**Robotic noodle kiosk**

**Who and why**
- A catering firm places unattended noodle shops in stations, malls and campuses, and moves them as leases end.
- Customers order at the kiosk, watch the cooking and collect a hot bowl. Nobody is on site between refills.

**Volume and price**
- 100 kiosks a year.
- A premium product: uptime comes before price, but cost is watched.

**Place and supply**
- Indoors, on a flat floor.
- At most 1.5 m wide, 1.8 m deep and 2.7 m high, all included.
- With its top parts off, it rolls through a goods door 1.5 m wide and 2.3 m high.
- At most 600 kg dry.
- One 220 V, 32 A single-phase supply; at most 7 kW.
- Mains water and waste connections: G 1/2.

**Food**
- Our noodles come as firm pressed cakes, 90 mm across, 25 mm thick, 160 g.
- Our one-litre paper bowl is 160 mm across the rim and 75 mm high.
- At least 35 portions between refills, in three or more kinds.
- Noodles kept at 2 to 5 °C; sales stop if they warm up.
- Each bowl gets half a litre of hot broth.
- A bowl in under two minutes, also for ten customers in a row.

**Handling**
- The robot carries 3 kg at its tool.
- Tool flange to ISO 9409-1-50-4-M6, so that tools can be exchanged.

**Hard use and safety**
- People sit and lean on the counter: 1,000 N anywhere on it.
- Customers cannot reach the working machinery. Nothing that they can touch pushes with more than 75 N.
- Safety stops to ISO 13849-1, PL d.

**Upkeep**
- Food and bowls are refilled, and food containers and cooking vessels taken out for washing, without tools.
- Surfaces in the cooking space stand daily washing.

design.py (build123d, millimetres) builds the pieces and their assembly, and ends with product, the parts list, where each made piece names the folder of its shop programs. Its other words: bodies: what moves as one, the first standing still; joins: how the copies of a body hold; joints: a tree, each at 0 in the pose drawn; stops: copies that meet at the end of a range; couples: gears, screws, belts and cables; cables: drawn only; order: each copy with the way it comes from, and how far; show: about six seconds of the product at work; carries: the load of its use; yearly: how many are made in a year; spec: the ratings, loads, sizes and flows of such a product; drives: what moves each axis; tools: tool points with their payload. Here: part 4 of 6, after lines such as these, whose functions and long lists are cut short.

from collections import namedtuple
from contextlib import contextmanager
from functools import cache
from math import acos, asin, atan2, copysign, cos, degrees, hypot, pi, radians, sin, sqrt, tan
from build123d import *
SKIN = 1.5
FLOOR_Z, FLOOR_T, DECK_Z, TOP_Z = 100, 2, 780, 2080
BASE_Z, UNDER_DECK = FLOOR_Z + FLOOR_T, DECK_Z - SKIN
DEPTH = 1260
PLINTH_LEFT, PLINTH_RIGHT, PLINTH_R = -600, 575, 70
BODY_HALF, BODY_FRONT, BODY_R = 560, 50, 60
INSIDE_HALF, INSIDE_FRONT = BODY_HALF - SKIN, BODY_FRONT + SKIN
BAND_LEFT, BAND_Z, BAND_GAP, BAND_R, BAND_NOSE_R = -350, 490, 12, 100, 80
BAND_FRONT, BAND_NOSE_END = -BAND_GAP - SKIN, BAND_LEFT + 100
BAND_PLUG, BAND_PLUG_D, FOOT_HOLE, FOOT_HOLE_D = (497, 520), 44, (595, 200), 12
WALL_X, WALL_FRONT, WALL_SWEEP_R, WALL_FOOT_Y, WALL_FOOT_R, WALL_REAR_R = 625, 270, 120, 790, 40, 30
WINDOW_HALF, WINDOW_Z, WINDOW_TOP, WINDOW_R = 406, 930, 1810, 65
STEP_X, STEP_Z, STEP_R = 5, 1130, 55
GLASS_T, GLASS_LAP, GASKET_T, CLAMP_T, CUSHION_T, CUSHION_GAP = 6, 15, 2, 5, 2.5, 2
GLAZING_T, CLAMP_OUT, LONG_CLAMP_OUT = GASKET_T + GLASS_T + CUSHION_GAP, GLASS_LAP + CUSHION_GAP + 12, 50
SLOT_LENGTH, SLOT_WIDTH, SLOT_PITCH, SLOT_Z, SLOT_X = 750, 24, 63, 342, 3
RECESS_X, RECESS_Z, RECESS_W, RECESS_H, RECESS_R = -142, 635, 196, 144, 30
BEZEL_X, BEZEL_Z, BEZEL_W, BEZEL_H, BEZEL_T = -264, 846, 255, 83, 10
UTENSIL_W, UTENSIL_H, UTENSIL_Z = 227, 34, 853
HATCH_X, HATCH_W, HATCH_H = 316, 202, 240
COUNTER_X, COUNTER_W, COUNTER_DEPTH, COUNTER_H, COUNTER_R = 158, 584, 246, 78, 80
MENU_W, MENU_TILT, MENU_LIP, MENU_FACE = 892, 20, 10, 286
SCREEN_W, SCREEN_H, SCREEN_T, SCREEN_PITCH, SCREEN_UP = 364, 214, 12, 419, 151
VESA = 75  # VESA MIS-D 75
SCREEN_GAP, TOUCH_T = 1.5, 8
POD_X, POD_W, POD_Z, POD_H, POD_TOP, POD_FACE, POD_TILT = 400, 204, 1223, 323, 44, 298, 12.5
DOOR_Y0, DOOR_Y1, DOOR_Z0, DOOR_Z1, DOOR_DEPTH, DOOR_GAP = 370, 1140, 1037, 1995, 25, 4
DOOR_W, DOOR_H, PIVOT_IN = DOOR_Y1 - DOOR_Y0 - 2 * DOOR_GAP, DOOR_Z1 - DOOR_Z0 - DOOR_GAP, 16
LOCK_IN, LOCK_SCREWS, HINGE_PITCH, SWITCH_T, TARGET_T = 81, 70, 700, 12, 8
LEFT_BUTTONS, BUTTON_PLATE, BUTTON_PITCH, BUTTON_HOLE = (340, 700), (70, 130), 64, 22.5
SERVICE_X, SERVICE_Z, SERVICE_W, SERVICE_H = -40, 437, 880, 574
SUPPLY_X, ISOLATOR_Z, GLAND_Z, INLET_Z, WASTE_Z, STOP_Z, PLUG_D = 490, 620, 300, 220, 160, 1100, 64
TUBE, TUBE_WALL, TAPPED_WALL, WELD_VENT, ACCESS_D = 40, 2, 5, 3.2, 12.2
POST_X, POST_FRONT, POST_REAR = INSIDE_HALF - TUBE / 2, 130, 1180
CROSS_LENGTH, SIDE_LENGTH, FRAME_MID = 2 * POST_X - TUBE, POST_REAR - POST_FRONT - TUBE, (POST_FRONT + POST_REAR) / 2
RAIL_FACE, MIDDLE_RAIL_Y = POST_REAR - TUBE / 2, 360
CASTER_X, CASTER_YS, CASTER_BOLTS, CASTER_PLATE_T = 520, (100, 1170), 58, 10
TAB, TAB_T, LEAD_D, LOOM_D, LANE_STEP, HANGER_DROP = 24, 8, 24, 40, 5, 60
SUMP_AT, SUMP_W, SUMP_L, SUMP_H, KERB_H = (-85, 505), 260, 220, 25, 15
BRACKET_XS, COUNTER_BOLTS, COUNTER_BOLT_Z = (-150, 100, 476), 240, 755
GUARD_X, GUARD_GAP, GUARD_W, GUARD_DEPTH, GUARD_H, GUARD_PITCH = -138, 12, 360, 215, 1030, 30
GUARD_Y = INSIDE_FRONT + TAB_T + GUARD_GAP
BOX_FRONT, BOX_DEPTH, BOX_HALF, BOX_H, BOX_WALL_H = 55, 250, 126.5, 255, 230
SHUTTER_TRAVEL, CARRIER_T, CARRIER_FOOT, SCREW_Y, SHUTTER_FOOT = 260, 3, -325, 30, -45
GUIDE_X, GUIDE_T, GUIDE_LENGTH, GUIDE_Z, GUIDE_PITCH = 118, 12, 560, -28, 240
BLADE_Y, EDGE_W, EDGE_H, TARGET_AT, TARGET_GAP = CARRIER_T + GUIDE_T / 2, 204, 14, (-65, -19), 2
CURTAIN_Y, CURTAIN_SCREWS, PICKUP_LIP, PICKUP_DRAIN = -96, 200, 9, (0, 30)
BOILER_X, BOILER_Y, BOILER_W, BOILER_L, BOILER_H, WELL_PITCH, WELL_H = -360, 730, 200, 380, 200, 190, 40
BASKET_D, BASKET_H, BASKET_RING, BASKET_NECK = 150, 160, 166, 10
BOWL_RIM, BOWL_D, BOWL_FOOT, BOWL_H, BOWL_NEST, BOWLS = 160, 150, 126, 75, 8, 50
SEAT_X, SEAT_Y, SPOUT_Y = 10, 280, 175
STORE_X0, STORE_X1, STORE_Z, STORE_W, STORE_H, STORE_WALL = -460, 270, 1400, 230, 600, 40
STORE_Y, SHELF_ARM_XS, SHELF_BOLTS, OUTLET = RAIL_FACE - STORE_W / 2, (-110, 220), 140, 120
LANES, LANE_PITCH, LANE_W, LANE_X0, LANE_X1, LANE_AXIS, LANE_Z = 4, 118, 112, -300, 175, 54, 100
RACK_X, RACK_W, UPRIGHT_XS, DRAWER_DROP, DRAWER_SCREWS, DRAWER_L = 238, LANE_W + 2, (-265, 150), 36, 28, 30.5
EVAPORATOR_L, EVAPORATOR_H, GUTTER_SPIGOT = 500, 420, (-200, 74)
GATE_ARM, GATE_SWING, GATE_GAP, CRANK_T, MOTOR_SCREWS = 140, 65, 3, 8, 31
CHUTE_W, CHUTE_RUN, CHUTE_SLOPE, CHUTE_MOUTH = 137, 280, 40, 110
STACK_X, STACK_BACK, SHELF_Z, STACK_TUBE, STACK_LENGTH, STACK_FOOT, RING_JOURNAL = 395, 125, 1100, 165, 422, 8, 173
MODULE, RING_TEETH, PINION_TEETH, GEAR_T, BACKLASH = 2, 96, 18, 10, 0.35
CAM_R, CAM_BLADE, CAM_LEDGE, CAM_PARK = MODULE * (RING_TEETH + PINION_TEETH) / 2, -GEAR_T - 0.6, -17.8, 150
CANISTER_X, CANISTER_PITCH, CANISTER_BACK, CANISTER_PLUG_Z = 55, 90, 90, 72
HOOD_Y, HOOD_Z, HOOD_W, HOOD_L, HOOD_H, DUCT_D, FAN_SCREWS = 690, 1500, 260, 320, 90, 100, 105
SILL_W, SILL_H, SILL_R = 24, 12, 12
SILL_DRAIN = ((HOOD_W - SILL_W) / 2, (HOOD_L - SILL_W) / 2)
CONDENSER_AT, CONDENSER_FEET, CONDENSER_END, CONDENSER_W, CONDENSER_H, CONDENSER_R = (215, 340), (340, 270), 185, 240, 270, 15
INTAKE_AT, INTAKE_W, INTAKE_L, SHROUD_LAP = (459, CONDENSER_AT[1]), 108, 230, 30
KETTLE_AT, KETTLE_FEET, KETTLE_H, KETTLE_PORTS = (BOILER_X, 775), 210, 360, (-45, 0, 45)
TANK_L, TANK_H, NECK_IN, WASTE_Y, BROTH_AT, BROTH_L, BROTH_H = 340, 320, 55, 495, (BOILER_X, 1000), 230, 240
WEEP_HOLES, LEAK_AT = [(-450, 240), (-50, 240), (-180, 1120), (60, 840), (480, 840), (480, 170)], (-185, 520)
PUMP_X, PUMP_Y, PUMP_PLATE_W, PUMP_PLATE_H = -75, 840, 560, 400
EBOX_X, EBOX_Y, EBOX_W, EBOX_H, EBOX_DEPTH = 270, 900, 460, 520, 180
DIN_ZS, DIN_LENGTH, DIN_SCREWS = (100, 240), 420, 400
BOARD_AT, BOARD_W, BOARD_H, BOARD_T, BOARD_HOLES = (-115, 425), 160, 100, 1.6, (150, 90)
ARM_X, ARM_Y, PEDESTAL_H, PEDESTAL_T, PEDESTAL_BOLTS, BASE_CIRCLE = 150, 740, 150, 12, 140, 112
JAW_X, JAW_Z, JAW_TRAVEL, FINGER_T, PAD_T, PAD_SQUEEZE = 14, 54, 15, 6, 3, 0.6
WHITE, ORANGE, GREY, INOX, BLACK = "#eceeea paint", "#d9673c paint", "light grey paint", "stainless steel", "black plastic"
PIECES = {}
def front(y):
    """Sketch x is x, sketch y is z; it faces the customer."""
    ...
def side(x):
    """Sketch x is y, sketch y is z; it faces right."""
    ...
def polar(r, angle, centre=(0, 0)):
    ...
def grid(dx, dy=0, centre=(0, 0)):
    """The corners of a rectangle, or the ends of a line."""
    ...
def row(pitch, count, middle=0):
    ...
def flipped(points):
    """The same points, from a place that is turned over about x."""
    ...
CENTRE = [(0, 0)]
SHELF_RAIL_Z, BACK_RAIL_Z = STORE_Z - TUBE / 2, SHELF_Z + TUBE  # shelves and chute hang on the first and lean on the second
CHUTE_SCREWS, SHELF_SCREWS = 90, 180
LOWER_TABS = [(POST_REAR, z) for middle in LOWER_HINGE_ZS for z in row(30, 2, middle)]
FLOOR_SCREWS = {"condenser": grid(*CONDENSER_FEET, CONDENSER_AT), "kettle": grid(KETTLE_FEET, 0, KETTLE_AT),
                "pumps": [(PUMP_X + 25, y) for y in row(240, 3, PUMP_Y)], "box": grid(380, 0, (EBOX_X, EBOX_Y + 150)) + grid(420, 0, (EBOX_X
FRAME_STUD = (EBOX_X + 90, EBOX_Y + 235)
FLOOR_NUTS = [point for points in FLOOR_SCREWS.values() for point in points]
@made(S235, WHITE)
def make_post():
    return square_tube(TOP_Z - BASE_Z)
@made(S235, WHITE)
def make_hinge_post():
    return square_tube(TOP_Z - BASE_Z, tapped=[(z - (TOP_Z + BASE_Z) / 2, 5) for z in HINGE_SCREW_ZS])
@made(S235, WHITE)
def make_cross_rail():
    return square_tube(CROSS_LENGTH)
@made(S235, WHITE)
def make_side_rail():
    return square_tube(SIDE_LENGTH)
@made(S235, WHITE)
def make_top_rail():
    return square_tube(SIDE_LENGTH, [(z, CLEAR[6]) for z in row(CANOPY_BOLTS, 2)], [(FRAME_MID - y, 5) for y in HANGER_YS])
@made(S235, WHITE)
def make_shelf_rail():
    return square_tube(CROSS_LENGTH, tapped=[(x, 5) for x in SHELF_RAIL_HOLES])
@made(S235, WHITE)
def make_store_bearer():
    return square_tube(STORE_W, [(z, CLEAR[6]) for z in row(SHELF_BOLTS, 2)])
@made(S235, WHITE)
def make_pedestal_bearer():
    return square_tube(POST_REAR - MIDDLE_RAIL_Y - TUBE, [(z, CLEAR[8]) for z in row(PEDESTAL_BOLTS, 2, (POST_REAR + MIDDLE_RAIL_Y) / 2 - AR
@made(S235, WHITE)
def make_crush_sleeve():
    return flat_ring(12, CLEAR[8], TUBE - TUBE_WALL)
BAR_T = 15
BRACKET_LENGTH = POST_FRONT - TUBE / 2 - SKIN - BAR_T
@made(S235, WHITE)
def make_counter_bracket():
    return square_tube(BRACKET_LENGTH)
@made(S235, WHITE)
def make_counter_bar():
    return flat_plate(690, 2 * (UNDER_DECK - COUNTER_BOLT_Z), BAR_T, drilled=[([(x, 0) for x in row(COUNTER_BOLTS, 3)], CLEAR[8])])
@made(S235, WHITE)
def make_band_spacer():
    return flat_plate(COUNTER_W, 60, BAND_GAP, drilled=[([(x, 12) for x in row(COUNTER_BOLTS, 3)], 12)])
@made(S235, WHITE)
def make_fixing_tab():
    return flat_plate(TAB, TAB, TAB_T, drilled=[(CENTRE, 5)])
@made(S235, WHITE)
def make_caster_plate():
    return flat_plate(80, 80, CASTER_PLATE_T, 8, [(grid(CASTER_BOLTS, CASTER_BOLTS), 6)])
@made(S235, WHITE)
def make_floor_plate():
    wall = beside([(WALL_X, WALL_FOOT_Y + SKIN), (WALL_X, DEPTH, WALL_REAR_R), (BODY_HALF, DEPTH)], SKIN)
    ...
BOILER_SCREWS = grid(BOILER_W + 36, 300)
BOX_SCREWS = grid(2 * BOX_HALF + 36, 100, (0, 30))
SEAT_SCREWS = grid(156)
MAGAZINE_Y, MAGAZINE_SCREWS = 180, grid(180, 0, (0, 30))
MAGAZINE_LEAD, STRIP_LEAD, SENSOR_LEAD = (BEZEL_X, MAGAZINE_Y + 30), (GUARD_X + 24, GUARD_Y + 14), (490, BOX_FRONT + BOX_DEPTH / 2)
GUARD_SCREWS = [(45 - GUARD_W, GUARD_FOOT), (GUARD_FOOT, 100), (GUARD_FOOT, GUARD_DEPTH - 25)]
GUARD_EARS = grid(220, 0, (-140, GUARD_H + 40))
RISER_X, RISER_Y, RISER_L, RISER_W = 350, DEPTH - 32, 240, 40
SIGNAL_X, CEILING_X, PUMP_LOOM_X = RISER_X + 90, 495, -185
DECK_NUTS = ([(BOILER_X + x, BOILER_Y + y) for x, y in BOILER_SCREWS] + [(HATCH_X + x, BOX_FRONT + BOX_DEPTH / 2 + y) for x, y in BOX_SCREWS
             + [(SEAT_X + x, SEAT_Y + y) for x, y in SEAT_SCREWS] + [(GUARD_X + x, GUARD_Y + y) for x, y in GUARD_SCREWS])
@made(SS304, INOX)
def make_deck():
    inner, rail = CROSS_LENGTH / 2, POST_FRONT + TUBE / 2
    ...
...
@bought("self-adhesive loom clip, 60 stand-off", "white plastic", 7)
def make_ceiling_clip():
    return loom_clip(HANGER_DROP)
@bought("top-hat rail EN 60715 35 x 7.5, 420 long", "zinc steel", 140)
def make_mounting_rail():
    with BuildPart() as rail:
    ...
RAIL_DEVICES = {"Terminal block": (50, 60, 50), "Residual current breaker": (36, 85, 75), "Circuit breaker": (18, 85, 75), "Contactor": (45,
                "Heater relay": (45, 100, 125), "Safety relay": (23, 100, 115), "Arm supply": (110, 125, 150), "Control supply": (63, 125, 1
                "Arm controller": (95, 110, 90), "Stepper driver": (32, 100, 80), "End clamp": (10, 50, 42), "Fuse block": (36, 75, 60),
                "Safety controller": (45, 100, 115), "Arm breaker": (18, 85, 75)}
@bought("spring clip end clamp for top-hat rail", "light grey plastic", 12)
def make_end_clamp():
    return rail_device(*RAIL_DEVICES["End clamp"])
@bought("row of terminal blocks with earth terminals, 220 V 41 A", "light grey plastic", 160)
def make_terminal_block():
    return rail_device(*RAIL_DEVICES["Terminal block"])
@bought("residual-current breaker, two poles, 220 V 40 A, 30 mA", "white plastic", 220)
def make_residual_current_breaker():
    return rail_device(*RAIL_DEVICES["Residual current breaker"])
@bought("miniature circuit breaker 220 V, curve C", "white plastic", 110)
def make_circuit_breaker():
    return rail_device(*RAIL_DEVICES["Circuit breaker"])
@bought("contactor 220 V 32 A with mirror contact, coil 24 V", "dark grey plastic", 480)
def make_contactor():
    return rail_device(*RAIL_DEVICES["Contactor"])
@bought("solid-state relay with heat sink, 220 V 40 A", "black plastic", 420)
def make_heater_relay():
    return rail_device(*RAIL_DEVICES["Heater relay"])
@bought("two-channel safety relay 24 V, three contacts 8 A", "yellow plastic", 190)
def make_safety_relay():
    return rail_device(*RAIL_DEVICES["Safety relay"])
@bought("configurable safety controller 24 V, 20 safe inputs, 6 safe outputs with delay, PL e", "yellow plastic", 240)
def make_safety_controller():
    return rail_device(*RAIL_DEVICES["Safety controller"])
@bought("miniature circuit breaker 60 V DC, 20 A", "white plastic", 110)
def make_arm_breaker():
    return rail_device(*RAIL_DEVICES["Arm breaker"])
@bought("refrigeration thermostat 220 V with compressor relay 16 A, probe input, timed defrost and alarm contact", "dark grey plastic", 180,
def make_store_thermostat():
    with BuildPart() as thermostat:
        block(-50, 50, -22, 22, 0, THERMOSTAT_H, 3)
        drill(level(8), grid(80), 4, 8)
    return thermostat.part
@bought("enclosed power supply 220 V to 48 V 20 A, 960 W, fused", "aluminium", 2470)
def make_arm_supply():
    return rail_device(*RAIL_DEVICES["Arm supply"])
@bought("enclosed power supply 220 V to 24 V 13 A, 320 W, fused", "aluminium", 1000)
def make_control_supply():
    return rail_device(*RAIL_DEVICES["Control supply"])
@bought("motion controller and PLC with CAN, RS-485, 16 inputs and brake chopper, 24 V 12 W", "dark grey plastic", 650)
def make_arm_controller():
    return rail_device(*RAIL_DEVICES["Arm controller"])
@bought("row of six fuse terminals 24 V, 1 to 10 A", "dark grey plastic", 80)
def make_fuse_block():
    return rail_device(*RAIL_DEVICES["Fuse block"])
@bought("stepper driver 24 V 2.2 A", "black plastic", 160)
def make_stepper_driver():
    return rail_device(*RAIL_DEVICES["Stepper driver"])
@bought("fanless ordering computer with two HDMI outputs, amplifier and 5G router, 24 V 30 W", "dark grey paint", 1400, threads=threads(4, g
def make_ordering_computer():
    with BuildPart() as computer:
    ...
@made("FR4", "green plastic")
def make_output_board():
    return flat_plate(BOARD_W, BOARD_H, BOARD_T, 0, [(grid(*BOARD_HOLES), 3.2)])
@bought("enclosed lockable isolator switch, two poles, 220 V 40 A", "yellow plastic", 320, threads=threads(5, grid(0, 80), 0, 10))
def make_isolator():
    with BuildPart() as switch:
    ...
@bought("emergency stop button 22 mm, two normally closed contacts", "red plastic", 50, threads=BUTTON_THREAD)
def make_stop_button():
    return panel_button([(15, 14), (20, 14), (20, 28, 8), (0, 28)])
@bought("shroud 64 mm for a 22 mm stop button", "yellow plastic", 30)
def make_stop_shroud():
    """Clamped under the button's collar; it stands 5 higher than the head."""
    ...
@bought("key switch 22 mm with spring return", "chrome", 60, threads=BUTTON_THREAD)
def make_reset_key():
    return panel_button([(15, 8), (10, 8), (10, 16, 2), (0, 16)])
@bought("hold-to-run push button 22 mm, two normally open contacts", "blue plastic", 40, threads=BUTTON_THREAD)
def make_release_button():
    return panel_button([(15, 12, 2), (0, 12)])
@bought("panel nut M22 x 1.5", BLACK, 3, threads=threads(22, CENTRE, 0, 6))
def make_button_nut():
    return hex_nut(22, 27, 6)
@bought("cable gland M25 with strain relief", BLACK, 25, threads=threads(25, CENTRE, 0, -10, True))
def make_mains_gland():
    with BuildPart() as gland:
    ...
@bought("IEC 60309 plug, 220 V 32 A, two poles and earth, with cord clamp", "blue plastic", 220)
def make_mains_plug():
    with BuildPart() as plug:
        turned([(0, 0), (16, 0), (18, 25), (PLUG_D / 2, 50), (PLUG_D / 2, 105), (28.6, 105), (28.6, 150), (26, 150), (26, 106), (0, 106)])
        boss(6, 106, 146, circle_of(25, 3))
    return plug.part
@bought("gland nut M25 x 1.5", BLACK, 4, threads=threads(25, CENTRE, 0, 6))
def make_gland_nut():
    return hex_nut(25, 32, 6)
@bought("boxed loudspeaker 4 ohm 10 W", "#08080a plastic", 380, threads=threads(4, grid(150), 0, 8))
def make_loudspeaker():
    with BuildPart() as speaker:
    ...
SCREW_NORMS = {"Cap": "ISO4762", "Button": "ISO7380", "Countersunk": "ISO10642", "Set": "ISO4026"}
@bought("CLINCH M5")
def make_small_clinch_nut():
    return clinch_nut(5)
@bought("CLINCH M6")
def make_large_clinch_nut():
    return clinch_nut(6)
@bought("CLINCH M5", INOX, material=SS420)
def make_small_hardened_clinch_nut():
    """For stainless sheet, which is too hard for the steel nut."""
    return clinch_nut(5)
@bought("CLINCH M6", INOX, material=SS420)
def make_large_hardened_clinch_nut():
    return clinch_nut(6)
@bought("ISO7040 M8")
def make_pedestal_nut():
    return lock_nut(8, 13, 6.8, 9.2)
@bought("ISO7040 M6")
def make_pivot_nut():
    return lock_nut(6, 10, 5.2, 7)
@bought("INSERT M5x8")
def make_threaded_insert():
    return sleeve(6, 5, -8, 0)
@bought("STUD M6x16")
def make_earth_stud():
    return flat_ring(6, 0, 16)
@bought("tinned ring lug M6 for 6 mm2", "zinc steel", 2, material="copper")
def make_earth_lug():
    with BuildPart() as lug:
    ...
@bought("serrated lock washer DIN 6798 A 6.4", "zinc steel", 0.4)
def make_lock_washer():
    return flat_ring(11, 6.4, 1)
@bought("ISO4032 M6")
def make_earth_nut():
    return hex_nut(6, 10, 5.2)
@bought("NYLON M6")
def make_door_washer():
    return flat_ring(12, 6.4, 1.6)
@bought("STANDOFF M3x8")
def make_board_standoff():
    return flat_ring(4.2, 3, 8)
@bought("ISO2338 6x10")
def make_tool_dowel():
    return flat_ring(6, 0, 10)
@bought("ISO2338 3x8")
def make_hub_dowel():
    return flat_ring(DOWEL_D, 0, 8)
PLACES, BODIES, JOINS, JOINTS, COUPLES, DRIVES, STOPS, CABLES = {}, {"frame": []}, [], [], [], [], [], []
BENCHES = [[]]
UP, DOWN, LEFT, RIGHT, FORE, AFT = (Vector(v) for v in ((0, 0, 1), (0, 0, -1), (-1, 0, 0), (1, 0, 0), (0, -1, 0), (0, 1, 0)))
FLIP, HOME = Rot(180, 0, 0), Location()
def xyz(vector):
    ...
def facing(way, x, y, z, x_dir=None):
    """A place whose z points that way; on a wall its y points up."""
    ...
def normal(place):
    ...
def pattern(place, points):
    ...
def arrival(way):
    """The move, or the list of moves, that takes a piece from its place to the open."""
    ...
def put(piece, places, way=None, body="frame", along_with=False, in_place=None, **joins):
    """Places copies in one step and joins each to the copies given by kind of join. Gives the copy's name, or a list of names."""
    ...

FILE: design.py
def screws(kind, d, length, place, points=CENTRE, body="frame", then=()):
    """then: the moves that lead on to the open, once the screws are out of their holes."""
    name, out = f"{kind} screw M{d}x{length}", normal(place) * (length + 3)
    PIECES[name] = {"bought": f"{SCREW_NORMS[kind]} M{d}x{length}", "finish": "blackened steel" if (kind, d) == ("Cap", 3) else INOX}
    return put(name, pattern(place, points), [out, *then] if then else out, body)


def clinch(d, sheet, place, points, hardened=False):
    names = {5: "Small hardened clinch nut", 6: "Large hardened clinch nut"} if hardened else {5: "Small clinch nut", 6: "Large clinch nut"}
    put(names[d], pattern(place, points), normal(place) * 20, press=sheet)


@contextmanager
def group(name, way=None, **words):
    """What is put inside is built aside, and then comes in as one."""
    BENCHES.append([])
    yield
    steps = BENCHES.pop()
    BENCHES[-1] += [{"group": name, "steps": steps}, {"put": ["@" + name], **arrival(way), **words}]


def joint(name, kind, on, moves, place, **words):
    JOINTS.append({"name": name, "type": kind, "on": on, "moves": moves, "at": xyz(place.position), "axis": xyz(normal(place)), **words})


def weld_frame():
    floor = put("Floor plate", HOME)
    clinch(5, floor, Pos(0, 0, FLOOR_Z) * FLIP, flipped(FLOOR_NUTS))
    put("Earth stud", Pos(*FRAME_STUD, FLOOR_Z), DOWN * 20, press=floor)
    put("Caster plate", [Pos(x, y, CASTER_H) for x in row(2 * CASTER_X, 2) for y in CASTER_YS], DOWN * 30, weld=floor)
    middle = (TOP_Z + BASE_Z) / 2
    posts = put("Post", [Pos(x, y, middle) for x, y in ((-POST_X, POST_FRONT), (POST_X, POST_FRONT), (POST_X, POST_REAR))], UP * 50, weld=floor)
    posts.append(put("Hinge post", facing(UP, -POST_X, POST_REAR, middle, FORE), UP * 50, weld=floor))
    fore, aft, left, right = posts[:2], posts[2:], [posts[0], posts[3]], posts[1:3]
    across = lambda y, z: facing(RIGHT, 0, y, z, DOWN)
    along = lambda x, y, z: facing(FORE, x, y, z)
    rails = {}
    for name, z in (("base", BASE_Z + TUBE / 2), ("deck", UNDER_DECK - TUBE / 2), ("top", TOP_Z - TUBE / 2)):
        under = [floor] if name == "base" else []
        sides = "Top rail" if name == "top" else "Side rail"
        rails[name] = [put("Cross rail", across(POST_FRONT, z), FORE * 200, weld=fore + under), put("Cross rail", across(POST_REAR, z), AFT * 200, weld=aft + under),
                       put(sides, along(-POST_X, FRAME_MID, z), LEFT * 200, weld=left + under), put(sides, along(POST_X, FRAME_MID, z), RIGHT * 200, weld=right + under)]
        if name == "base":
            put("Side rail", along(0, FRAME_MID, z), UP * 100, weld=rails[name][:2] + under)
        if name == "deck":
            middle_rail = put("Cross rail", across(MIDDLE_RAIL_Y, z), UP * 100, weld=rails[name][2:])
            bearers = put("Pedestal bearer", [along(x, (POST_REAR + MIDDLE_RAIL_Y) / 2, z) for x in row(PEDESTAL_BOLTS, 2, ARM_X)], UP * 100, weld=[middle_rail, rails[name][1]])
            for bearer, x in zip(bearers, row(PEDESTAL_BOLTS, 2, ARM_X)):
                put("Crush sleeve", [Pos(x, y, UNDER_DECK - TUBE) for y in row(PEDESTAL_BOLTS, 2, ARM_Y)], DOWN * 60, weld=bearer)
            brackets = put("Counter bracket", [along(x, SKIN + BAR_T + BRACKET_LENGTH / 2, z) for x in BRACKET_XS], UP * 100, weld=rails[name][0])
            put("Counter bar", facing(FORE, COUNTER_X, SKIN + BAR_T, COUNTER_BOLT_Z), FORE * 50, weld=brackets)
            with group("deck", UP * 1400):
                deck = put("Deck", HOME, weld=rails[name] + bearers)
                clinch(5, deck, Location(Plane.YX.offset(-UNDER_DECK)), [(y, x) for x, y in DECK_NUTS], hardened=True)
                bottom = facing(DOWN, *SUMP_AT, UNDER_DECK - SUMP_H)
                put("Drain stub", bottom, DOWN * 30, weld=put("Deck sump", bottom, DOWN * 30, weld=deck))
                put("Drain stub", facing(DOWN, SEAT_X, SEAT_Y, UNDER_DECK), DOWN * 30, weld=deck)
                for kerb in ("Pickup kerb", "Rear kerb"):
                    put(kerb, HOME, UP * 30, weld=deck)
            put("Ledge", HOME, UP * 1400, weld=deck)
    put("Cross rail", across(POST_REAR, BACK_RAIL_Z), AFT * 200, weld=aft)
    shelf = put("Shelf rail", across(POST_REAR, SHELF_RAIL_Z), AFT * 200, weld=aft)
    put("Store bearer", [along(x, STORE_Y, SHELF_RAIL_Z) for x in SHELF_ARM_XS], UP * 100, weld=shelf)


SILL_CLAMPS = [facing(AFT, x, INSIDE_FRONT, z - CLAMP_OUT, UP) for x, z in ((-295, WINDOW_Z), (-95, WINDOW_Z), (165, STEP_Z))]
SHORT_CLAMPS = (SILL_CLAMPS + [facing(AFT, x, INSIDE_FRONT, WINDOW_TOP + CLAMP_OUT, DOWN) for x in row(280, 3)]
                + [facing(AFT, -WINDOW_HALF - CLAMP_OUT, INSIDE_FRONT, z, RIGHT) for z in row(240, 4, 1380)])
GLASS_CLAMPS = SHORT_CLAMPS + [facing(AFT, WINDOW_HALF + LONG_CLAMP_OUT, INSIDE_FRONT, z, LEFT) for z in row(290, 3, 1450)]
GUARD_AT, GUARD_TABS = Pos(GUARD_X, GUARD_Y, DECK_Z), [(GUARD_X + x, DECK_Z + z) for x, z in GUARD_EARS]


def weld_skins():
    """TIG seams, ground flush outside; stitch welds to the frame."""
    with group("plinth front", [DOWN * 1, FORE * 900]):
        plinth = put("Plinth front", HOME, weld=["Floor plate-1", "Ledge-1", "Counter bar-1"])
        tabs = pattern(facing(AFT, SLOT_X, SKIN, SLOT_Z), BACKING_TABS) + pattern(facing(AFT, RECESS_X, SKIN, RECESS_Z), RECESS_TABS)
        put("Fixing tab", tabs, AFT * 30, weld=plinth)
    with group("plinth rear", (AFT + LEFT) * 200):
        rear = put("Plinth rear", HOME, weld=["Floor plate-1", "Ledge-1", "Deck-1", plinth])
        clinch(5, rear, Location(front(DEPTH - SKIN)), SERVICE_SCREWS)
        put("Fixing tab", pattern(Location(side(PLINTH_LEFT + SKIN)), LOWER_TABS), RIGHT * 30, weld=rear)
    with group("body front", UP * 1400):
        face = put("Body front", HOME, weld=["Ledge-1", "Post-1", "Post-2"])
        put("Fixing tab", [facing(AFT, x, INSIDE_FRONT, z) for x, z in GUARD_TABS], AFT * 30, weld=face)
        put("Glazing tab", GLASS_CLAMPS, AFT * 30, weld=face)
        put("Utensil tray", Pos(BEZEL_X, INSIDE_FRONT, UTENSIL_Z - UTENSIL_H / 2), AFT * 30, weld=face)
    back = put("Body rear", HOME, (AFT + LEFT) * 200, weld=["Ledge-1", "Deck-1", "Hinge post-1", face])
    put("Band spacer", facing(FORE, COUNTER_X, 0, COUNTER_BOLT_Z - 12), DOWN * 100, weld=plinth)
    nose = put("Band nose", HOME, FORE * 50, weld=plinth)
    sole = put("Band sole", HOME, (FORE + RIGHT) * 100, weld=plinth)
    upper = put("Upper return", HOME, RIGHT * 100, weld=face)
    lower = put("Lower return", HOME, RIGHT * 100, weld=plinth)
    band = put("Waist band", HOME, (FORE + RIGHT) * 100, weld=[nose, sole, "Ledge-1"])
    with group("side wall", RIGHT * 200):
        wall = put("Side wall", HOME, weld=[upper, lower, band, back, rear])
        put("Button plate", CELL_BUTTONS, LEFT * 50, weld=put("Door jamb", HOME, LEFT * 50, weld=wall))
        put("Fixing tab", [Pos(*DOOR_AXIS, z) for z in (DOOR_Z0 - TAB_T, DOOR_Z1)], LEFT * 50, weld=wall)


CELL_BUTTONS = facing(AFT, WALL_X - DOOR_DEPTH - SKIN - BUTTON_PLATE[0] / 2, DOOR_Y0 + 10, 1315)
DOOR_AXIS = (WALL_X - SKIN - TAB / 2, DOOR_Y + DOOR_W / 2 - PIVOT_IN)


def by_service_opening(x, z):
    """Moves from a place in the plinth to the middle of the rear opening, and out."""
    return [UP * (SERVICE_Z - z), RIGHT * (SERVICE_X - x), AFT * 1400]


def fit_earth(place):
    for z, piece in enumerate(("Lock washer", "Earth lug", "Earth nut")):
        put(piece, place * Pos(0, 0, z), normal(place) * 200)


def fit_plinth():
    for x in row(2 * CASTER_X, 2):
        for y, turn in zip(CASTER_YS, (0, 180)):
            place = Pos(x, y, 0) * Rot(0, 0, turn)
            put("Caster body", place, DOWN * 30)
            put("Caster wheel", place, along_with=True)  # it rolls and swivels once the foot is wound up
            screws("Cap", 6, 14, place * Pos(0, 0, CASTER_H - 6) * FLIP, grid(CASTER_BOLTS, CASTER_BOLTS))
    put("Plinth stiffener", facing(RIGHT, PLINTH_RIGHT - SKIN - STIFFENER_T, STIFFENER_Y, STIFFENER_Z), [AFT * 100, LEFT * 400, AFT * 1200])
    screws("Button", 5, 8, Location(side(PLINTH_RIGHT)), PLINTH_SCREWS)
    backing = facing(AFT, SLOT_X, SKIN + TAB_T, SLOT_Z)
    put("Slot backing", backing, [AFT * 200, *by_service_opening(SLOT_X, SLOT_Z)])
    screws("Button", 5, 8, backing * Pos(0, 0, SKIN), BACKING_TABS)
    mouth = facing(FORE, RECESS_X, -BAND_GAP, RECESS_Z)
    with group("recess", AFT * 1400):
        put("Recess insert", mouth)
        put("Loudspeaker", mouth * Pos(0, 0, -43) * FLIP, AFT * 30)
        screws("Button", 4, 8, mouth * Pos(0, 0, -40), grid(150))
    screws("Button", 5, 10, facing(AFT, RECESS_X, SKIN + TAB_T + 4, RECESS_Z), RECESS_TABS)
    counter = Pos(COUNTER_X, BAND_FRONT, DECK_Z - COUNTER_H)
    with group("counter", FORE * 100):
        rim = put("Counter rim", counter)
        top = put("Counter plate", counter * Pos(0, 0, COUNTER_H - SKIN), UP * 30, weld=rim)
        back = put("Counter back", counter * facing(FORE, 0, 0, COUNTER_H / 2), AFT * 30, weld=[rim, top])
        ribs = [counter * facing(RIGHT, x - RIB_T / 2, -COUNTER_BACK_T - RIB_L / 2, COUNTER_H - SKIN - RIB_H / 2) for x in RIB_XS]
        put("Counter rib", ribs, DOWN * 100, weld=[rim, top, back])
        put("Counter plate", counter, DOWN * 30, weld=[rim, back])
    screws("Cap", 8, 40, facing(AFT, COUNTER_X, SKIN + BAR_T, COUNTER_BOLT_Z), [(x, 0) for x in row(COUNTER_BOLTS, 3)],
           then=[DOWN * 30, AFT * 200, DOWN * 100, LEFT * 60])

    condenser = Pos(*CONDENSER_AT, BASE_Z)
    put("Condensing unit", condenser, [UP * 60, RIGHT * (SERVICE_X - CONDENSER_AT[0]), AFT * 1300])
    screws("Button", 5, 10, Pos(0, 0, BASE_Z + 3), FLOOR_SCREWS["condenser"], then=[UP * 300, LEFT * 200])
    put("Condenser shroud", condenser, [LEFT * 20, UP * 290, LEFT * 400, AFT * 1300])
    screws("Button", 4, 8, condenser * Pos(0, 0, CONDENSER_H + 1), SHROUD_SCREWS, then=[LEFT * 300])
    put("Intake filter", facing(DOWN, *INTAKE_AT, FLOOR_Z), DOWN * 20, magnet="Floor plate-1")
    put("Leak sensor", Pos(*LEAK_AT, BASE_Z), UP * 60, glue="Floor plate-1")
    by_plinth_door = [UP * 45, LEFT * 450]
    put("Hot water tank", Pos(*KETTLE_AT, BASE_Z) * Rot(0, 0, 90), by_plinth_door)
    screws("Button", 5, 10, Pos(0, 0, BASE_Z + 3), FLOOR_SCREWS["kettle"], then=[UP * 420])
    put("Water tank", Pos(BOILER_X, WASTE_Y, BASE_Z), by_plinth_door, rests="Floor plate-1")
    put("Broth tank", Pos(*BROTH_AT, BASE_Z), by_plinth_door, rests="Floor plate-1")
    fit_control_box()
    fit_earth(Pos(*FRAME_STUD, BASE_Z))
    plate = Pos(PUMP_X, PUMP_Y, BASE_Z)
    with group("pump set", [UP * 60, AFT * 800]):
        put("Pump plate", plate)
        for piece, seats in (("Pump", PUMP_SEATS), ("Solenoid valve", VALVE_SEATS), ("Water filter", [FILTER_SEAT])):
            put(piece, [plate * facing(LEFT, 0, y, z) for y, z in seats], LEFT * 40)
            screws("Button", 4, 8, plate * Location(side(2)), [p for seat in seats for p in grid(36, 0, seat)])
    screws("Button", 5, 8, Pos(0, 0, BASE_Z + 2), FLOOR_SCREWS["pumps"])
    put("Large grommet", facing(FORE, SUPPLY_X, DEPTH - SKIN, ISOLATOR_Z), FORE * 20, snap="Plinth rear-1")
    put("Isolator", facing(AFT, SUPPLY_X, DEPTH, ISOLATOR_Z), AFT * 40)
    screws("Button", 5, 10, facing(FORE, SUPPLY_X, DEPTH - SKIN, ISOLATOR_Z), grid(0, 80), then=[LEFT * 200])
    for piece, nut, z in (("Mains gland", "Gland nut", GLAND_Z), ("Stop button", "Button nut", STOP_Z)):
        put(piece, facing(AFT, SUPPLY_X, DEPTH, z), AFT * 50)
        put(nut, facing(FORE, SUPPLY_X, DEPTH - SKIN, z), [FORE * 120, LEFT * 200])
    for z in (INLET_Z, WASTE_Z):
        put("Bulkhead fitting", facing(FORE, SUPPLY_X, DEPTH - SKIN, z), [FORE * 120, LEFT * 200, UP * 100])
        put("Back nut", facing(AFT, SUPPLY_X, DEPTH, z), AFT * 50)


EBOX_AT = Pos(EBOX_X, EBOX_Y, BASE_Z)
RAIL_ROWS = (("End clamp", "Terminal block", "Residual current breaker", *["Circuit breaker"] * 4, "Contactor", "Contactor", "Heater relay",
              "Arm breaker", "Safety relay", "Safety relay", "Fuse block", "End clamp"),
             ("End clamp", "Arm supply", "End clamp", "Control supply", "End clamp", "Arm controller", "Safety controller", "Stepper driver", "Stepper driver", "End clamp"))


def fit_control_box():
    wall = lambda x, z, y=SKIN: EBOX_AT * facing(AFT, x, y, z)
    outside = EBOX_AT * Location(front(0))
    with group("control box", [UP * 55, LEFT * 130, AFT * 500]):
        box = put("Control box", EBOX_AT)
        clinch(5, box, outside, [p for z in DIN_ZS for p in grid(DIN_SCREWS, 0, (0, z))])
        put("Earth stud", wall(*EARTH_STUD, 0), FORE * 20, press=box)
        put("Board standoff", [wall(x, z, 0) for x, z in BOARD_POSTS], FORE * 20, press=box)
        for way in (LEFT, RIGHT):
            cheek = put("Control box side", EBOX_AT * Pos(way * (EBOX_W - SKIN) / 2), way * 30, weld=box)
            put("Fixing tab", [wall(x, z, EBOX_DEPTH - TAB_T) for x, z in EBOX_TABS if x * way.X > 0], AFT * 30, weld=cheek)
        put("Large grommet", pattern(EBOX_AT * Pos(0, 0, EBOX_H), EBOX_GLANDS), UP * 20, snap=box)
        fit_earth(wall(*EARTH_STUD))
        vent = EBOX_AT * facing(LEFT, -EBOX_W / 2, *EBOX_VENTS[1])
        put("Axial fan", vent, LEFT * 30)
        screws("Button", 4, 8, vent * Pos(0, 0, -SKIN) * FLIP, grid(FAN_SCREWS, FAN_SCREWS), then=[RIGHT * 40])
        for z, devices in zip(DIN_ZS, RAIL_ROWS):
            rail = put("Mounting rail", wall(0, z), AFT * 200)
            screws("Button", 5, 8, wall(0, z, SKIN + 1), grid(DIN_SCREWS))
            widths = [RAIL_DEVICES[piece][0] for piece in devices]
            for k, piece in enumerate(devices):
                x = sum(widths) / 2 - sum(widths[:k]) - widths[k] / 2
                put(piece, wall(x, z), AFT * 200, snap=rail)
        put("Ordering computer", wall(*COMPUTER_AT), AFT * 200)
        put("Store thermostat", wall(*THERMOSTAT_AT), AFT * 200)
        screws("Button", 4, 8, outside, grid(VESA, VESA, COMPUTER_AT) + grid(80, 0, THERMOSTAT_AT))
        put("Output board", wall(*BOARD_AT, 8), AFT * 200)
        screws("Button", 3, 6, wall(*BOARD_AT, 8 + BOARD_T), grid(*BOARD_HOLES))
    screws("Button", 5, 8, Pos(0, 0, BASE_Z + SKIN), FLOOR_SCREWS["box"], then=[AFT * 85, UP * 100, LEFT * 200])
    put("Control box lid", wall(0, EBOX_H / 2, EBOX_DEPTH), [AFT * 10, UP * 55, LEFT * 130, AFT * 300])
    screws("Button", 5, 8, wall(0, 0, EBOX_DEPTH + SKIN), EBOX_TABS)


SHUTTER_TARGET = facing(AFT, TARGET_AT[0], BLADE_Y + SKIN / 2, TARGET_AT[1], UP)


def build_shutter(name, place):
    inward, face = Plane(place).y_dir, place * facing(AFT, 0, CARRIER_T, 0)
    foot, switches = place * Pos(0, SCREW_Y, CARRIER_FOOT), [(-x, z) for x, z in END_SWITCHES]
    with group(name, inward * -80):
        put("Shutter carrier", place)
        put("Proximity switch", pattern(face, switches), inward * 80)
        screws("Countersunk", 3, 8, face * Pos(0, 0, 4), [p for centre in switches for p in grid(20, 0, centre)])
        shutter = put("Shutter", place, inward * 80, name)
        put("Safety edge", place, UP * 30, name, glue=shutter)
        put("Door target", place * SHUTTER_TARGET, inward * 80, name, glue=shutter)
        nut = put("Lead nut", place * Pos(0, SCREW_Y, SHUTTER_FOOT), inward * 80, name)
        screws("Button", 3, 6, place * Pos(0, SCREW_Y, SHUTTER_FOOT + SKIN), grid(19), name)
        for turn in (0, 180):
            guide = place * Pos(0, BLADE_Y, GUIDE_Z) * Rot(0, 0, turn) * Pos(GUIDE_X, 0, 0)
            put("Shutter guide", guide, Plane(guide).x_dir * 40)
        screws("Button", 3, 16, face * Pos(0, 0, GUIDE_T), GUIDE_SCREWS)
        motor = put("Shutter motor", foot, DOWN * 320)
        screw = put("Lead screw", foot, body=name + " screw", along_with=True)
        screws("Button", 3, 6, foot * Pos(0, 0, CARRIER_T), NEMA_17)
    screws("Button", 5, 8, place * Location(front(0)), CARRIER_TABS)
    joint(name, "slide", "frame", name, place * Pos(0, BLADE_Y, 0) * FLIP, range=[0, SHUTTER_TRAVEL])
    joint(name + " screw", "hinge", "frame", name + " screw", foot)
    COUPLES.append({"follows": name + " screw", "drive": name, "ratio": 360 / 8, "between": [screw, nut], "unit": True})
    DRIVES.append({"joint": name, "by": [motor, screw], "rated": 45, "peak": 50, "speed": 100, "brake": True})  # the driver's current is set to stall at 50 N
    STOPS.extend([{"joint": name, "at": 0, "between": [shutter, "Pickup hood-1"]}, {"joint": name, "at": SHUTTER_TRAVEL, "between": [nut, motor]}])


def fit_pickup():
    centre = Pos(HATCH_X, BOX_FRONT + BOX_DEPTH / 2, DECK_Z)
    ends = {name: centre * Rot(0, 0, turn) * Pos(0, -BOX_DEPTH / 2, 0) for name, turn in (("hatch", 0), ("inner shutter", 180))}
    with group("pickup box", [UP * 420, AFT * 300, UP * 1400]):
        floor = put("Pickup floor", centre)
        for place in ends.values():  # a coded switch reads each shutter when it is shut
            back, out = place * SHUTTER_TARGET * Pos(0, 0, TARGET_T + TARGET_GAP + SWITCH_T), Plane(place).y_dir * -40
            put("Switch lug", back, DOWN * 30, weld=floor)
            put("Door switch", back * FLIP, out)
            screws("Button", 4, 8, back * Pos(0, 0, 2), grid(0, 40))
        put("Drain stub", centre * Pos(*PICKUP_DRAIN) * FLIP, DOWN * 30, weld=floor)
        walls = put("Pickup wall", [centre * facing(way, way.X * (BOX_HALF - SKIN), 0, SKIN + BOX_WALL_H / 2) for way in (LEFT, RIGHT)], UP * 30, weld=floor)
        hood = put("Pickup hood", centre, UP * 30, weld=walls)
        put("Box lug", [place * facing(AFT, x, CARRIER_T, z) for place in ends.values() for x, z in CARRIER_TABS], UP * 30, weld=hood)
        put("Bowl sensor", centre * Pos(0, 0, BOX_H + SKIN), UP * 30)
        put("Hand sensor", centre * Pos(0, CURTAIN_Y, BOX_H + SKIN), UP * 30)
        screws("Button", 4, 8, centre * Pos(0, 0, BOX_H) * FLIP, grid(0, 40) + grid(CURTAIN_SCREWS, 0, (0, -CURTAIN_Y)))
        for name, place in ends.items():
            build_shutter(name, place)
    screws("Button", 5, 8, centre * Pos(0, 0, SKIN), BOX_SCREWS)


def fit_front():
    inside = lambda x, z, y=0: facing(AFT, x, INSIDE_FRONT + y, z)
    mirrored = lambda points: [(-x, z) for x, z in points]
    put("Small grommet", [facing(FORE, x, BODY_FRONT, z) for x, z in (POD_LEAD, MENU_LEAD)], FORE * 20, snap="Body front-1")
    put("Small grommet", pattern(Pos(0, 0, DECK_Z), [(ARM_X, ARM_Y), STRIP_LEAD, SENSOR_LEAD]), UP * 20, snap="Deck-1")
    put("Riser trim", pattern(Pos(0, RISER_Y, DECK_Z), grid(2 * RISER_X)), UP * 20, snap="Deck-1")
    put("Wall clip", [facing(FORE, x, DEPTH - SKIN, z) for x in (-RISER_X, CANOPY_LEAD[0], RISER_X, SIGNAL_X) for z in row(400, 3, 1300)], FORE * 10, glue="Body rear-1")
    for rail, x, ys in (("Cross rail-5", PUMP_LOOM_X, [MIDDLE_RAIL_Y]), ("Pedestal bearer-2", EBOX_X + EBOX_GLANDS[2][0], row(400, 2, ARM_Y))):
        put("Ceiling clip", [facing(DOWN, x, y, UNDER_DECK - TUBE) for y in ys], DOWN * 20, glue=rail)
    put("Blanking plug", facing(FORE, BAND_PLUG[0], BAND_FRONT, BAND_PLUG[1]), FORE * 20, snap="Waist band-1")
    put("Hatch frame", facing(FORE, HATCH_X, BODY_FRONT, DECK_Z), [UP * 5, FORE * 400])
    screws("Button", 4, 8, inside(HATCH_X, DECK_Z), ARCH_SCREWS)
    put("Utensil bezel", facing(FORE, BEZEL_X, BODY_FRONT, BEZEL_Z), FORE * 400)
    screws("Button", 4, 6, inside(BEZEL_X, BEZEL_Z), BEZEL_SCREWS)
    menu = Location(MENU_PLANE) * Pos(0, 0, -SKIN - SCREEN_GAP)
    with group("menu housing", FORE * 400):
        face = put("Menu face", HOME)
        cheeks = [put("Menu cheek", Pos(way * (MENU_W - SKIN) / 2), way * 30, weld=face) for way in (LEFT, RIGHT)]
        for cheek, way in zip(cheeks, (LEFT, RIGHT)):
            put("Fixing tab", [facing(FORE, x, BODY_FRONT, z) for x, z in MENU_TABS if x * way.X > 0], AFT * 30, weld=cheek)
        strap = menu * Pos(0, 0, -SCREEN_T - SKIN)
        put("Display strap", strap, AFT * 100, weld=cheeks)
        put("Menu display", pattern(menu, grid(SCREEN_PITCH)), MENU_PLANE.y_dir * 300)
        screws("Button", 4, 8, strap * FLIP, VESA_HOLES)
    screws("Button", 5, 10, inside(0, 0), MENU_TABS)
    pod = Pos(POD_X, BODY_FRONT - SKIN, POD_Z)
    with group("pod back", FORE * 400):
        back = put("Pod back", facing(FORE, POD_X, BODY_FRONT, POD_Z + POD_H / 2))
        strap = put("Screen strap", pod, FORE * 30, weld=back)
        put("Glazing pad", pattern(pod * Location(STRAP_PLANE), grid(STRAP_W - 12, STRAP_H - 30, (0, STRAP_UP))), FORE * 30, glue=strap)
    with group("pod", FORE * 400):
        shell = put("Pod shell", pod)
        cheeks = [put("Pod cheek", pod * Pos(way * (POD_W - SKIN) / 2), way * 30, weld=shell) for way in (LEFT, RIGHT)]
        for (x, z), wall in zip(POD_TABS, (cheeks[1], cheeks[1], shell)):
            put("Fixing tab", facing(FORE, x, BODY_FRONT - SKIN, z), AFT * 30, weld=wall)
        put("Touch screen", pod * Location(POD_PLANE) * Pos(0, 0, -SKIN), [AFT * 8, LEFT * 12, DOWN * 16, AFT * 150], glue=shell)
    screws("Button", 5, 10, inside(0, 0), mirrored(POD_TABS))
    fit_pickup()
    gasket = put("Window gasket", HOME, [AFT * 20, UP * 1300], glue="Body front-1")
    for k, tab in enumerate(SILL_CLAMPS, 1):  # setting blocks, which carry the pane's weight
        put("Glazing pad", tab * facing(RIGHT, TAB / 2, 0, GLAZING_T - 4, UP), AFT * 20, glue=f"Glazing tab-{k}")
    put("Window pane", HOME, [AFT * 20, UP * 1300], glue=gasket)
    for k, tab in enumerate(GLASS_CLAMPS, 1):
        piece, out = ("Glass clamp", CLAMP_OUT) if k <= len(SHORT_CLAMPS) else ("Long glass clamp", LONG_CLAMP_OUT)
        with group(f"glass clamp {k}", AFT * 20):
            clamp = put(piece, tab * Pos(0, 0, GLAZING_T))
            put("Glazing pad", tab * Pos(out - GLASS_LAP / 2, 0, GLAZING_T - CUSHION_T), FORE * 20, glue=clamp)
        screws("Button", 5, 12, tab * Pos(0, 0, GLAZING_T + CLAMP_T))
    guard = put("Perforated guard", GUARD_AT, [UP * 40, AFT * 250, UP * 1400])
    screws("Button", 5, 8, GUARD_AT * Pos(0, 0, SKIN), GUARD_SCREWS)
    put("Guard spacer", [inside(x, z, TAB_T) for x, z in GUARD_TABS], UP * 300)
    screws("Button", 5, 20, inside(0, 0, TAB_T + GUARD_GAP + SKIN), mirrored(GUARD_TABS))
    put("Light strip", GUARD_AT * facing(RIGHT, 0, 14, 520), RIGHT * 30, glue=guard)
    magazine = Pos(BEZEL_X, MAGAZINE_Y, DECK_Z)
    put("Utensil magazine", magazine, [UP * 40, AFT * 250, UP * 1400])
    screws("Button", 5, 10, magazine * Pos(0, 0, -SKIN) * FLIP, flipped(MAGAZINE_SCREWS), then=[DOWN * 150])


def weld_basket(name, place, way, **words):
    with group(name, way, **words):
        shell = put("Basket shell", place, body=name)
        put("Basket floor", place * Pos(0, 0, BASKET_NECK / 2 + LID_T - BASKET_H), DOWN * 20, name, weld=shell)
        for z in (-BASKET_NECK / 2 - LID_T, BASKET_NECK / 2):
            put("Basket ring", place * Pos(0, 0, z), UP * 30, name, weld=shell)


BASKET_SAG = (BASKET_NECK - FINGER_T) / 2
WELL_YS, GRIP_Z = row(WELL_PITCH, 2, BOILER_Y), DECK_Z + WELL_H + LID_T + BASKET_NECK / 2
BOILER_AT = Pos(BOILER_X, BOILER_Y, DECK_Z)
BOILER_BACK = BOILER_AT * facing(AFT, 0, BOILER_L / 2, 0)


def fit_boiler():
    drain = BOILER_AT * Pos(*DRAIN_AT, -BOILER_H) * FLIP
    with group("boiler", UP * 1600):
        trough = put("Boiler trough", BOILER_AT)
        near = put("Boiler front", BOILER_AT * facing(FORE, 0, SKIN - BOILER_L / 2, 0), FORE * 30, weld=trough)
        far = put("Boiler back", BOILER_BACK * Pos(0, 0, -SKIN), AFT * 30, weld=trough)
        put("Large socket", drain, DOWN * 30, weld=trough)
        for port, point in BOILER_PORTS.items():
            put("Large socket" if port == "heater" else "Small socket", BOILER_BACK * Pos(*point), AFT * 30, weld=far)
        top = put("Boiler top", BOILER_AT, UP * 30, weld=[trough, near, far])
    screws("Button", 5, 8, BOILER_AT * Pos(0, 0, LID_T), BOILER_SCREWS)  # the top is bedded in silicone and the pipe threads are taped
    with group("wells", UP * 100):
        plate = put("Well plate", BOILER_AT * Pos(0, 0, LID_T), rests=top)
        put("Well collar", pattern(BOILER_AT * Pos(0, 0, 2 * LID_T), grid(0, WELL_PITCH)), UP * 30, weld=plate)
    put("Drain valve", drain * Pos(0, 0, SOCKET_H), DOWN * 20)
    for port, piece in (("heater", "Immersion heater"), ("probe", "Water probe"), ("float", "Float switch"), ("inlet", "Feed fitting"), ("overflow", "Hose tail")):
        put(piece, BOILER_BACK * Pos(*BOILER_PORTS[port], SOCKET_H), AFT * 700 if port == "heater" else [AFT * 150, DOWN * 100])
    well = Pos(BOILER_X, WELL_YS[1], GRIP_Z)
    weld_basket("rear basket", well, UP * 200)
    joint("rear basket", "slide", "frame", "rear basket", well, range=[0, 170], loose=True)
    seat = Pos(SEAT_X, SEAT_Y, DECK_Z)
    put("Bowl seat", seat, UP * 50)
    screws("Button", 5, 12, seat * Pos(0, 0, 8), SEAT_SCREWS)
    put("Bowl", seat * Pos(0, 0, BOWL_H - 3), UP * 100, rests="Deck-1")
    spout = Pos(SEAT_X, SPOUT_Y, DECK_Z)
    gland = put("Spout fitting", spout, UP * 50)
    put("Back nut", spout * Pos(0, 0, -SKIN) * FLIP, DOWN * 60)
    tube = put("Broth spout", spout, UP * 100, crimp=gland)  # a compression ferrule here and a collet in the tee
    put("Spout union", spout * Pos(0, 0, -SPOUT_TAIL), DOWN * 40, crimp=tube)


def fit_gearmotor(name, place, kind="Button", depth=2):
    """The motor's face lies on the place, behind a plate of that depth. Enters its case and its shaft in DRIVES."""
    case = put("Gearmotor", place * Rot(0, 0, 90), normal(place) * -40)
    shaft = put("Gearmotor shaft", place, body=name, along_with=True)
    screws(kind, 3, 6 if kind == "Button" else 8, place * Pos(0, 0, depth), grid(0, MOTOR_SCREWS))
    DRIVES.append({"joint": name, "by": [case, shaft], "rated": 0.9, "peak": 2, "speed": 270})


def set_screw(name, place):
    """Its tip bears on the flat of the gearmotor's shaft."""
    screws("Set", 4, 6, place * facing(LEFT, -8.5, 0, 0), body=name)


STORE_AT = Pos(0, STORE_Y, STORE_Z)


def fit_connector(piece, place, depth=2):
    put(piece, place, normal(place) * 40)
    screws("Button", 3, 8, place * Pos(0, 0, -depth) * FLIP, grid(DRAWER_SCREWS))


def fit_tray(k, z):
    """It slides in through the loading door until its plug is home; the spiral's thrust keeps it there."""
    name, face = f"feed {k}", STORE_AT * facing(LEFT, LANE_X1 + 2, LANE_Y, z, DOWN)
    hub = face * Pos(0, 0, 12)
    with group(f"tray {k}", LEFT * 850):
        lane = put("Lane", STORE_AT * Pos(0, LANE_Y, z), rests=f"Lane shelf-{k}")
        put("Lane end", STORE_AT * facing(RIGHT, LANE_X1, LANE_Y, z), RIGHT * 30, weld=lane)
        fit_connector("Drawer plug", STORE_AT * facing(RIGHT, LANE_X1 + 2, LANE_Y, z - DRAWER_DROP))
        fit_gearmotor(name, face)
        with group(name, LEFT * 500):
            crank = put("Drive crank", hub, body=name)
            put("Spiral", hub, Plane(hub).y_dir * 150, name, weld=crank)
        set_screw(name, hub)
    joint(name, "hinge", "frame", name, face * FLIP)


def fit_store_lid(name, mouth):
    out, seat = normal(mouth), mouth * Pos(0, 0, BREAKER_T + LID_GAP)
    way = [out * 40, FORE * 50, DOWN * 100, out * 200]
    with group(name, way):
        lid = put("Store lid", seat)
        put("Lid gasket", seat * FLIP, out * -20, glue=lid)
        put("Lid plug", seat * FLIP, out * -20, glue=lid)
        put("Lid spacer", pattern(seat * FLIP, LID_SCREWS), out * -30, glue=lid)
    put("Lid knob", pattern(seat * Pos(0, 0, LID_T), LID_SCREWS), way)

def fit_store():
    mouths = [STORE_AT * facing(way, x, 0, STORE_H / 2) for way, x in ((LEFT, STORE_X0), (RIGHT, STORE_X1))]
    with group("cold store", [UP * 2, FORE * 30, UP * 800]):
        base = put("Store base", STORE_AT)
        clinch(6, base, STORE_AT * Pos(0, 0, STORE_T), STORE_NUTS, hardened=True)
        clinch(5, base, STORE_AT * Pos(0, 0, STORE_T), KEEPER_NUTS, hardened=True)
        outlet = put("Outlet sleeve", STORE_AT * Pos(BOILER_X, LANE_Y, STORE_T), UP * 50, glue=base)
        with group("liner", [UP * 10, FORE * 300]):
            liner = put("Liner base", STORE_AT)
            clinch(5, liner, STORE_AT * Pos(0, 0, STORE_WALL) * FLIP, flipped(RACK_NUTS), hardened=True)
            put("Drip gutter", STORE_AT, FORE * 30, weld=liner)
            put("Liner front", STORE_AT, (FORE + UP) * 50, weld=liner)
        with group("store front", (FORE + UP) * 200):
            shell = put("Store front", STORE_AT, weld=base)
            clinch(5, shell, STORE_AT * facing(AFT, 0, STORE_T - STORE_W / 2, 0), [(-x, z) for x, z in GATE_NUTS + STAY_NUTS], hardened=True)
        foam = put("Store foam", STORE_AT, in_place="poured", glue=[base, shell, liner])  # the foam bonds by itself as it rises
        for mouth in mouths:
            breaker = put("Thermal breaker", mouth, normal(mouth) * 30, glue=foam)
            put("Threaded insert", pattern(mouth * Pos(0, 0, BREAKER_T), LID_SCREWS), normal(mouth) * 20, press=breaker)  # knurled and set hot
        for piece, (x, z) in (("Lead bung", STORE_LEAD), ("Pipe bung", STORE_PIPES)):
            put(piece, STORE_AT * facing(AFT, x, ROOM_W / 2 - STORE_T, z), AFT * 60, glue=foam)
        put("Evaporator", STORE_AT * facing(FORE, STORE_X, ROOM_W / 2 - STORE_T, STORE_H / 2), [FORE * 5, RIGHT * 700], glue=liner)
        put("Gutter pipe", STORE_AT * facing(AFT, GUTTER_SPIGOT[0], STORE_W / 2, GUTTER_SPIGOT[1]), AFT * 60, glue=foam)
        with group("rack", [UP * 2, RIGHT * 650]):
            plate = put("Rack plate", STORE_AT * Pos(RACK_X, LANE_Y, 0))
            shelves = put("Lane shelf", [STORE_AT * Pos(0, LANE_Y, z - LANE_AXIS) for z in LANE_ZS], LEFT * 30, weld=plate)
            for way in (FORE, AFT):
                uprights = [STORE_AT * facing(way, x, LANE_Y + way.Y * RACK_W / 2, STORE_WALL + STORE_T + UPRIGHT_H / 2) for x in UPRIGHT_XS]
                put("Rack upright", uprights, way * 30, weld=shelves)
            for z in LANE_ZS:
                fit_connector("Drawer socket", STORE_AT * facing(LEFT, RACK_X, LANE_Y, z - DRAWER_DROP))
        screws("Button", 5, 8, STORE_AT * Pos(0, 0, STORE_WALL + STORE_T + 2), RACK_NUTS)
        fit_store_lid("right store lid", mouths[1])
        put("Gate seal", STORE_AT * Pos(BOILER_X, LANE_Y), DOWN * 20, glue=base)
        face = STORE_AT * facing(DOWN, BOILER_X, GATE_Y, 4, AFT)
        with group("gate bracket", FORE * 30):
            clinch(5, put("Gate bracket", STORE_AT), STORE_AT * Pos(0, 0, 4), GATE_STOPS, hardened=True)
            put("Lid spacer", pattern(STORE_AT * Pos(0, 0, 2 - LID_GAP), GATE_STOPS), DOWN * 20)
            heads = screws("Cap", 5, 10, STORE_AT * Pos(0, 0, 2 - LID_GAP) * FLIP, flipped(GATE_STOPS))
        screws("Button", 5, 8, STORE_AT * Location(front(-STORE_W / 2 - 2)), GATE_NUTS)
        fit_gearmotor("outlet gate", face)
        blade = face * Pos(0, 0, 4 + GATE_GAP)
        hub = blade * Pos(0, 0, GATE_T + CRANK_T / 2)
        with group("outlet gate", DOWN * 40):
            gate = put("Outlet gate", blade, body="outlet gate")
            put("Drive crank", hub, DOWN * 20, "outlet gate", weld=gate)
            put("Gate pad", blade * Pos(GATE_ARM, 0, GATE_T), DOWN * 20, "outlet gate", glue=gate)
        set_screw("outlet gate", hub)
        joint("outlet gate", "hinge", "frame", "outlet gate", face, range=[0, GATE_SWING])
        STOPS.extend({"joint": "outlet gate", "at": at, "between": [gate, head]} for at, head in zip((0, GATE_SWING), heads))
        put("Gate keeper", STORE_AT * Pos(BOILER_X, 0, 0), DOWN * 30)
        screws("Button", 5, 16, STORE_AT * Pos(0, 0, -KEEPER_T) * FLIP, flipped(KEEPER_NUTS))
    screws("Cap", 6, 10, STORE_AT * Pos(0, 0, -TUBE_WALL) * FLIP, STORE_NUTS, then=[DOWN * 80])
    for k, z in enumerate(LANE_ZS, 1):
        fit_tray(k, z)
    fit_store_lid("left store lid", mouths[0])
    with group("chute", [DOWN * 20, FORE * 450, UP * 1200]):
        floor = put("Chute floor", Pos(BOILER_X, 0, 0))
        cheeks = [put("Chute cheek", Pos(BOILER_X + way.X * (CHUTE_W + SKIN) / 2, 0, 0), way * 30, weld=floor) for way in (LEFT, RIGHT)]
        baffle = put("Chute baffle", facing(AFT, BOILER_X, BAFFLE_Y, CHUTE_END_Z + BAFFLE_H / 2), FORE * 30, weld=cheeks)
        end = Pos(BOILER_X, BAFFLE_Y + CHUTE_MOUTH / 2, CHUTE_END_Z)
        put("Spout wing", [end * Rot(0, 0, turn) for turn in (0, 180)], DOWN * 100, weld=[floor, baffle])
    screws("Button", 5, 8, facing(FORE, BOILER_X, RAIL_FACE - SKIN, SHELF_RAIL_Z), grid(CHUTE_SCREWS), then=[FORE * 450])


STACK_AT, CANISTERS_AT = Pos(STACK_X, RAIL_FACE - STACK_BACK, SHELF_Z), Pos(CANISTER_X, RAIL_FACE - CANISTER_BACK, SHELF_Z)


def fit_dispensers():
    with group("canisters", [FORE * 450, UP * 1200]):
        shelf = put("Canister shelf", CANISTERS_AT)
        for x in CANISTER_XS:
            fit_connector("Drawer socket", CANISTERS_AT * facing(FORE, x, CANISTER_BACK - SHELF_T, SHELF_T + CANISTER_PLUG_Z), SHELF_T)
    screws("Button", 5, 10, facing(FORE, CANISTER_X, RAIL_FACE - SHELF_T, SHELF_RAIL_Z), grid(SHELF_SCREWS), then=[FORE * 450])
    for piece, x in zip(("Sauce tank", "Sauce tank", "Topping canister"), CANISTER_XS):
        put(piece, CANISTERS_AT * Pos(x, 0, SHELF_T), FORE * 200, rests=shelf)
    gears, motor = STACK_AT * Pos(0, 0, -0.3), STACK_AT * Pos(*MOTOR_AT, SHELF_T)
    with group("bowl dispenser", [FORE * 450, UP * 1200]):
        shelf = put("Dispenser shelf", STACK_AT)
        journal = put("Ring journal", STACK_AT, UP * 320, weld=shelf)
        put("Bowl tube", STACK_AT * Pos(0, 0, STACK_FOOT), UP * 320, weld=journal)
        fit_gearmotor("bowl release", motor * FLIP, "Countersunk", SHELF_T)
        ring = put("Ring gear", gears * Rot(0, 0, 180 / RING_TEETH), DOWN * 40, "bowl ring")
        pinion = put("Drive pinion", gears * Pos(*MOTOR_AT, 0), DOWN * 40, "bowl release")
        set_screw("bowl release", gears * Pos(*MOTOR_AT, -GEAR_T - PINION_HUB[1] / 2))
        joint("bowl release", "hinge", "frame", "bowl release", motor)
        joint("bowl ring", "hinge", "frame", "bowl ring", gears * Pos(0, 0, -GEAR_T / 2))
        COUPLES.append({"follows": "bowl ring", "drive": "bowl release", "ratio": -PINION_TEETH / RING_TEETH, "between": [ring, pinion]})
        for k, angle in enumerate(CAM_ANGLES):
            name, axis = f"bowl cam {k + 1}", STACK_AT * Pos(*polar(CAM_R, angle), 0)
            cam = put("Bowl cam", axis * Rot(0, 0, angle + 180 - CAM_PARK), DOWN * 40, name)
            put("Cam pivot", axis * Pos(0, 0, -20) * FLIP, DOWN * 40)
            put("Pivot nut", axis * Pos(0, 0, SHELF_T), UP * 20)
            joint(name, "hinge", "frame", name, axis * Pos(0, 0, -GEAR_T))
            COUPLES.append({"follows": name, "drive": "bowl ring", "ratio": -RING_TEETH / PINION_TEETH, "between": [cam, ring]})
    screws("Button", 5, 10, facing(FORE, STACK_X, RAIL_FACE - SHELF_T, SHELF_RAIL_Z), grid(SHELF_SCREWS), then=[FORE * 450])
    stack = put("Bowl stack", STACK_AT * Pos(0, 0, CAM_BLADE), UP * 1200, "bowl stack")
    mouth = STACK_AT * Pos(0, 0, STACK_FOOT + STACK_LENGTH)
    lid = put("Dust lid", mouth, UP * 700, rests="Bowl tube-1")
    headroom = round(mouth.position.Z - SHELF_Z - CAM_BLADE - (BOWLS - 1) * BOWL_NEST - 3, 2)
    joint("bowl stack", "slide", "frame", "bowl stack", STACK_AT * Pos(0, 0, 100), range=[0, headroom], holds_by="hand")
    STOPS.extend({"joint": "bowl stack", "at": at, "between": [stack, other]} for at, other in ((0, cam), (headroom, lid)))


def fit_hood():
    hanger, mouth = Pos(BOILER_X, HOOD_Y, HANGER_Z), Pos(BOILER_X, HOOD_Y, HOOD_Z - HOOD_H)
    with group("steam hood", [RIGHT * 100, UP * 800]):
        hood = put("Steam hood", Pos(BOILER_X, HOOD_Y, HOOD_Z))
        with group("hood gutter", DOWN * 60):
            sill = put("Hood sill", mouth, weld=hood)
            rims = [put("Sill rim", mouth * Rot(0, 0, turn), UP * 30, weld=sill) for turn in (0, 180)]
            put("Drip trough", mouth * Pos(0, 0, SILL_H), UP * 30, weld=rims)
            put("Gutter stub", mouth * Pos(*SILL_DRAIN, -1) * FLIP, DOWN * 30, weld=sill)
        duct = put("Steam duct", Pos(BOILER_X, HOOD_Y, HOOD_Z), UP * 30, weld=hood)
        put("Hood stay", STORE_AT, UP * 30, weld=hood)
        put("Duct hanger", hanger, UP * 30, weld=duct)
        put("Axial fan", hanger * Pos(0, 0, HANGER_T), UP * 30)
        for x in row(FAN_SCREWS, 2):
            screws("Button", 4, 10, hanger * FLIP, grid(0, FAN_SCREWS, (x, 0)))
    screws("Button", 5, 10, hanger * FLIP, HANGER_SCREWS, then=[DOWN * 300])
    screws("Button", 5, 8, STORE_AT * Location(front(-STORE_W / 2 - STAY_T)), STAY_NUTS)
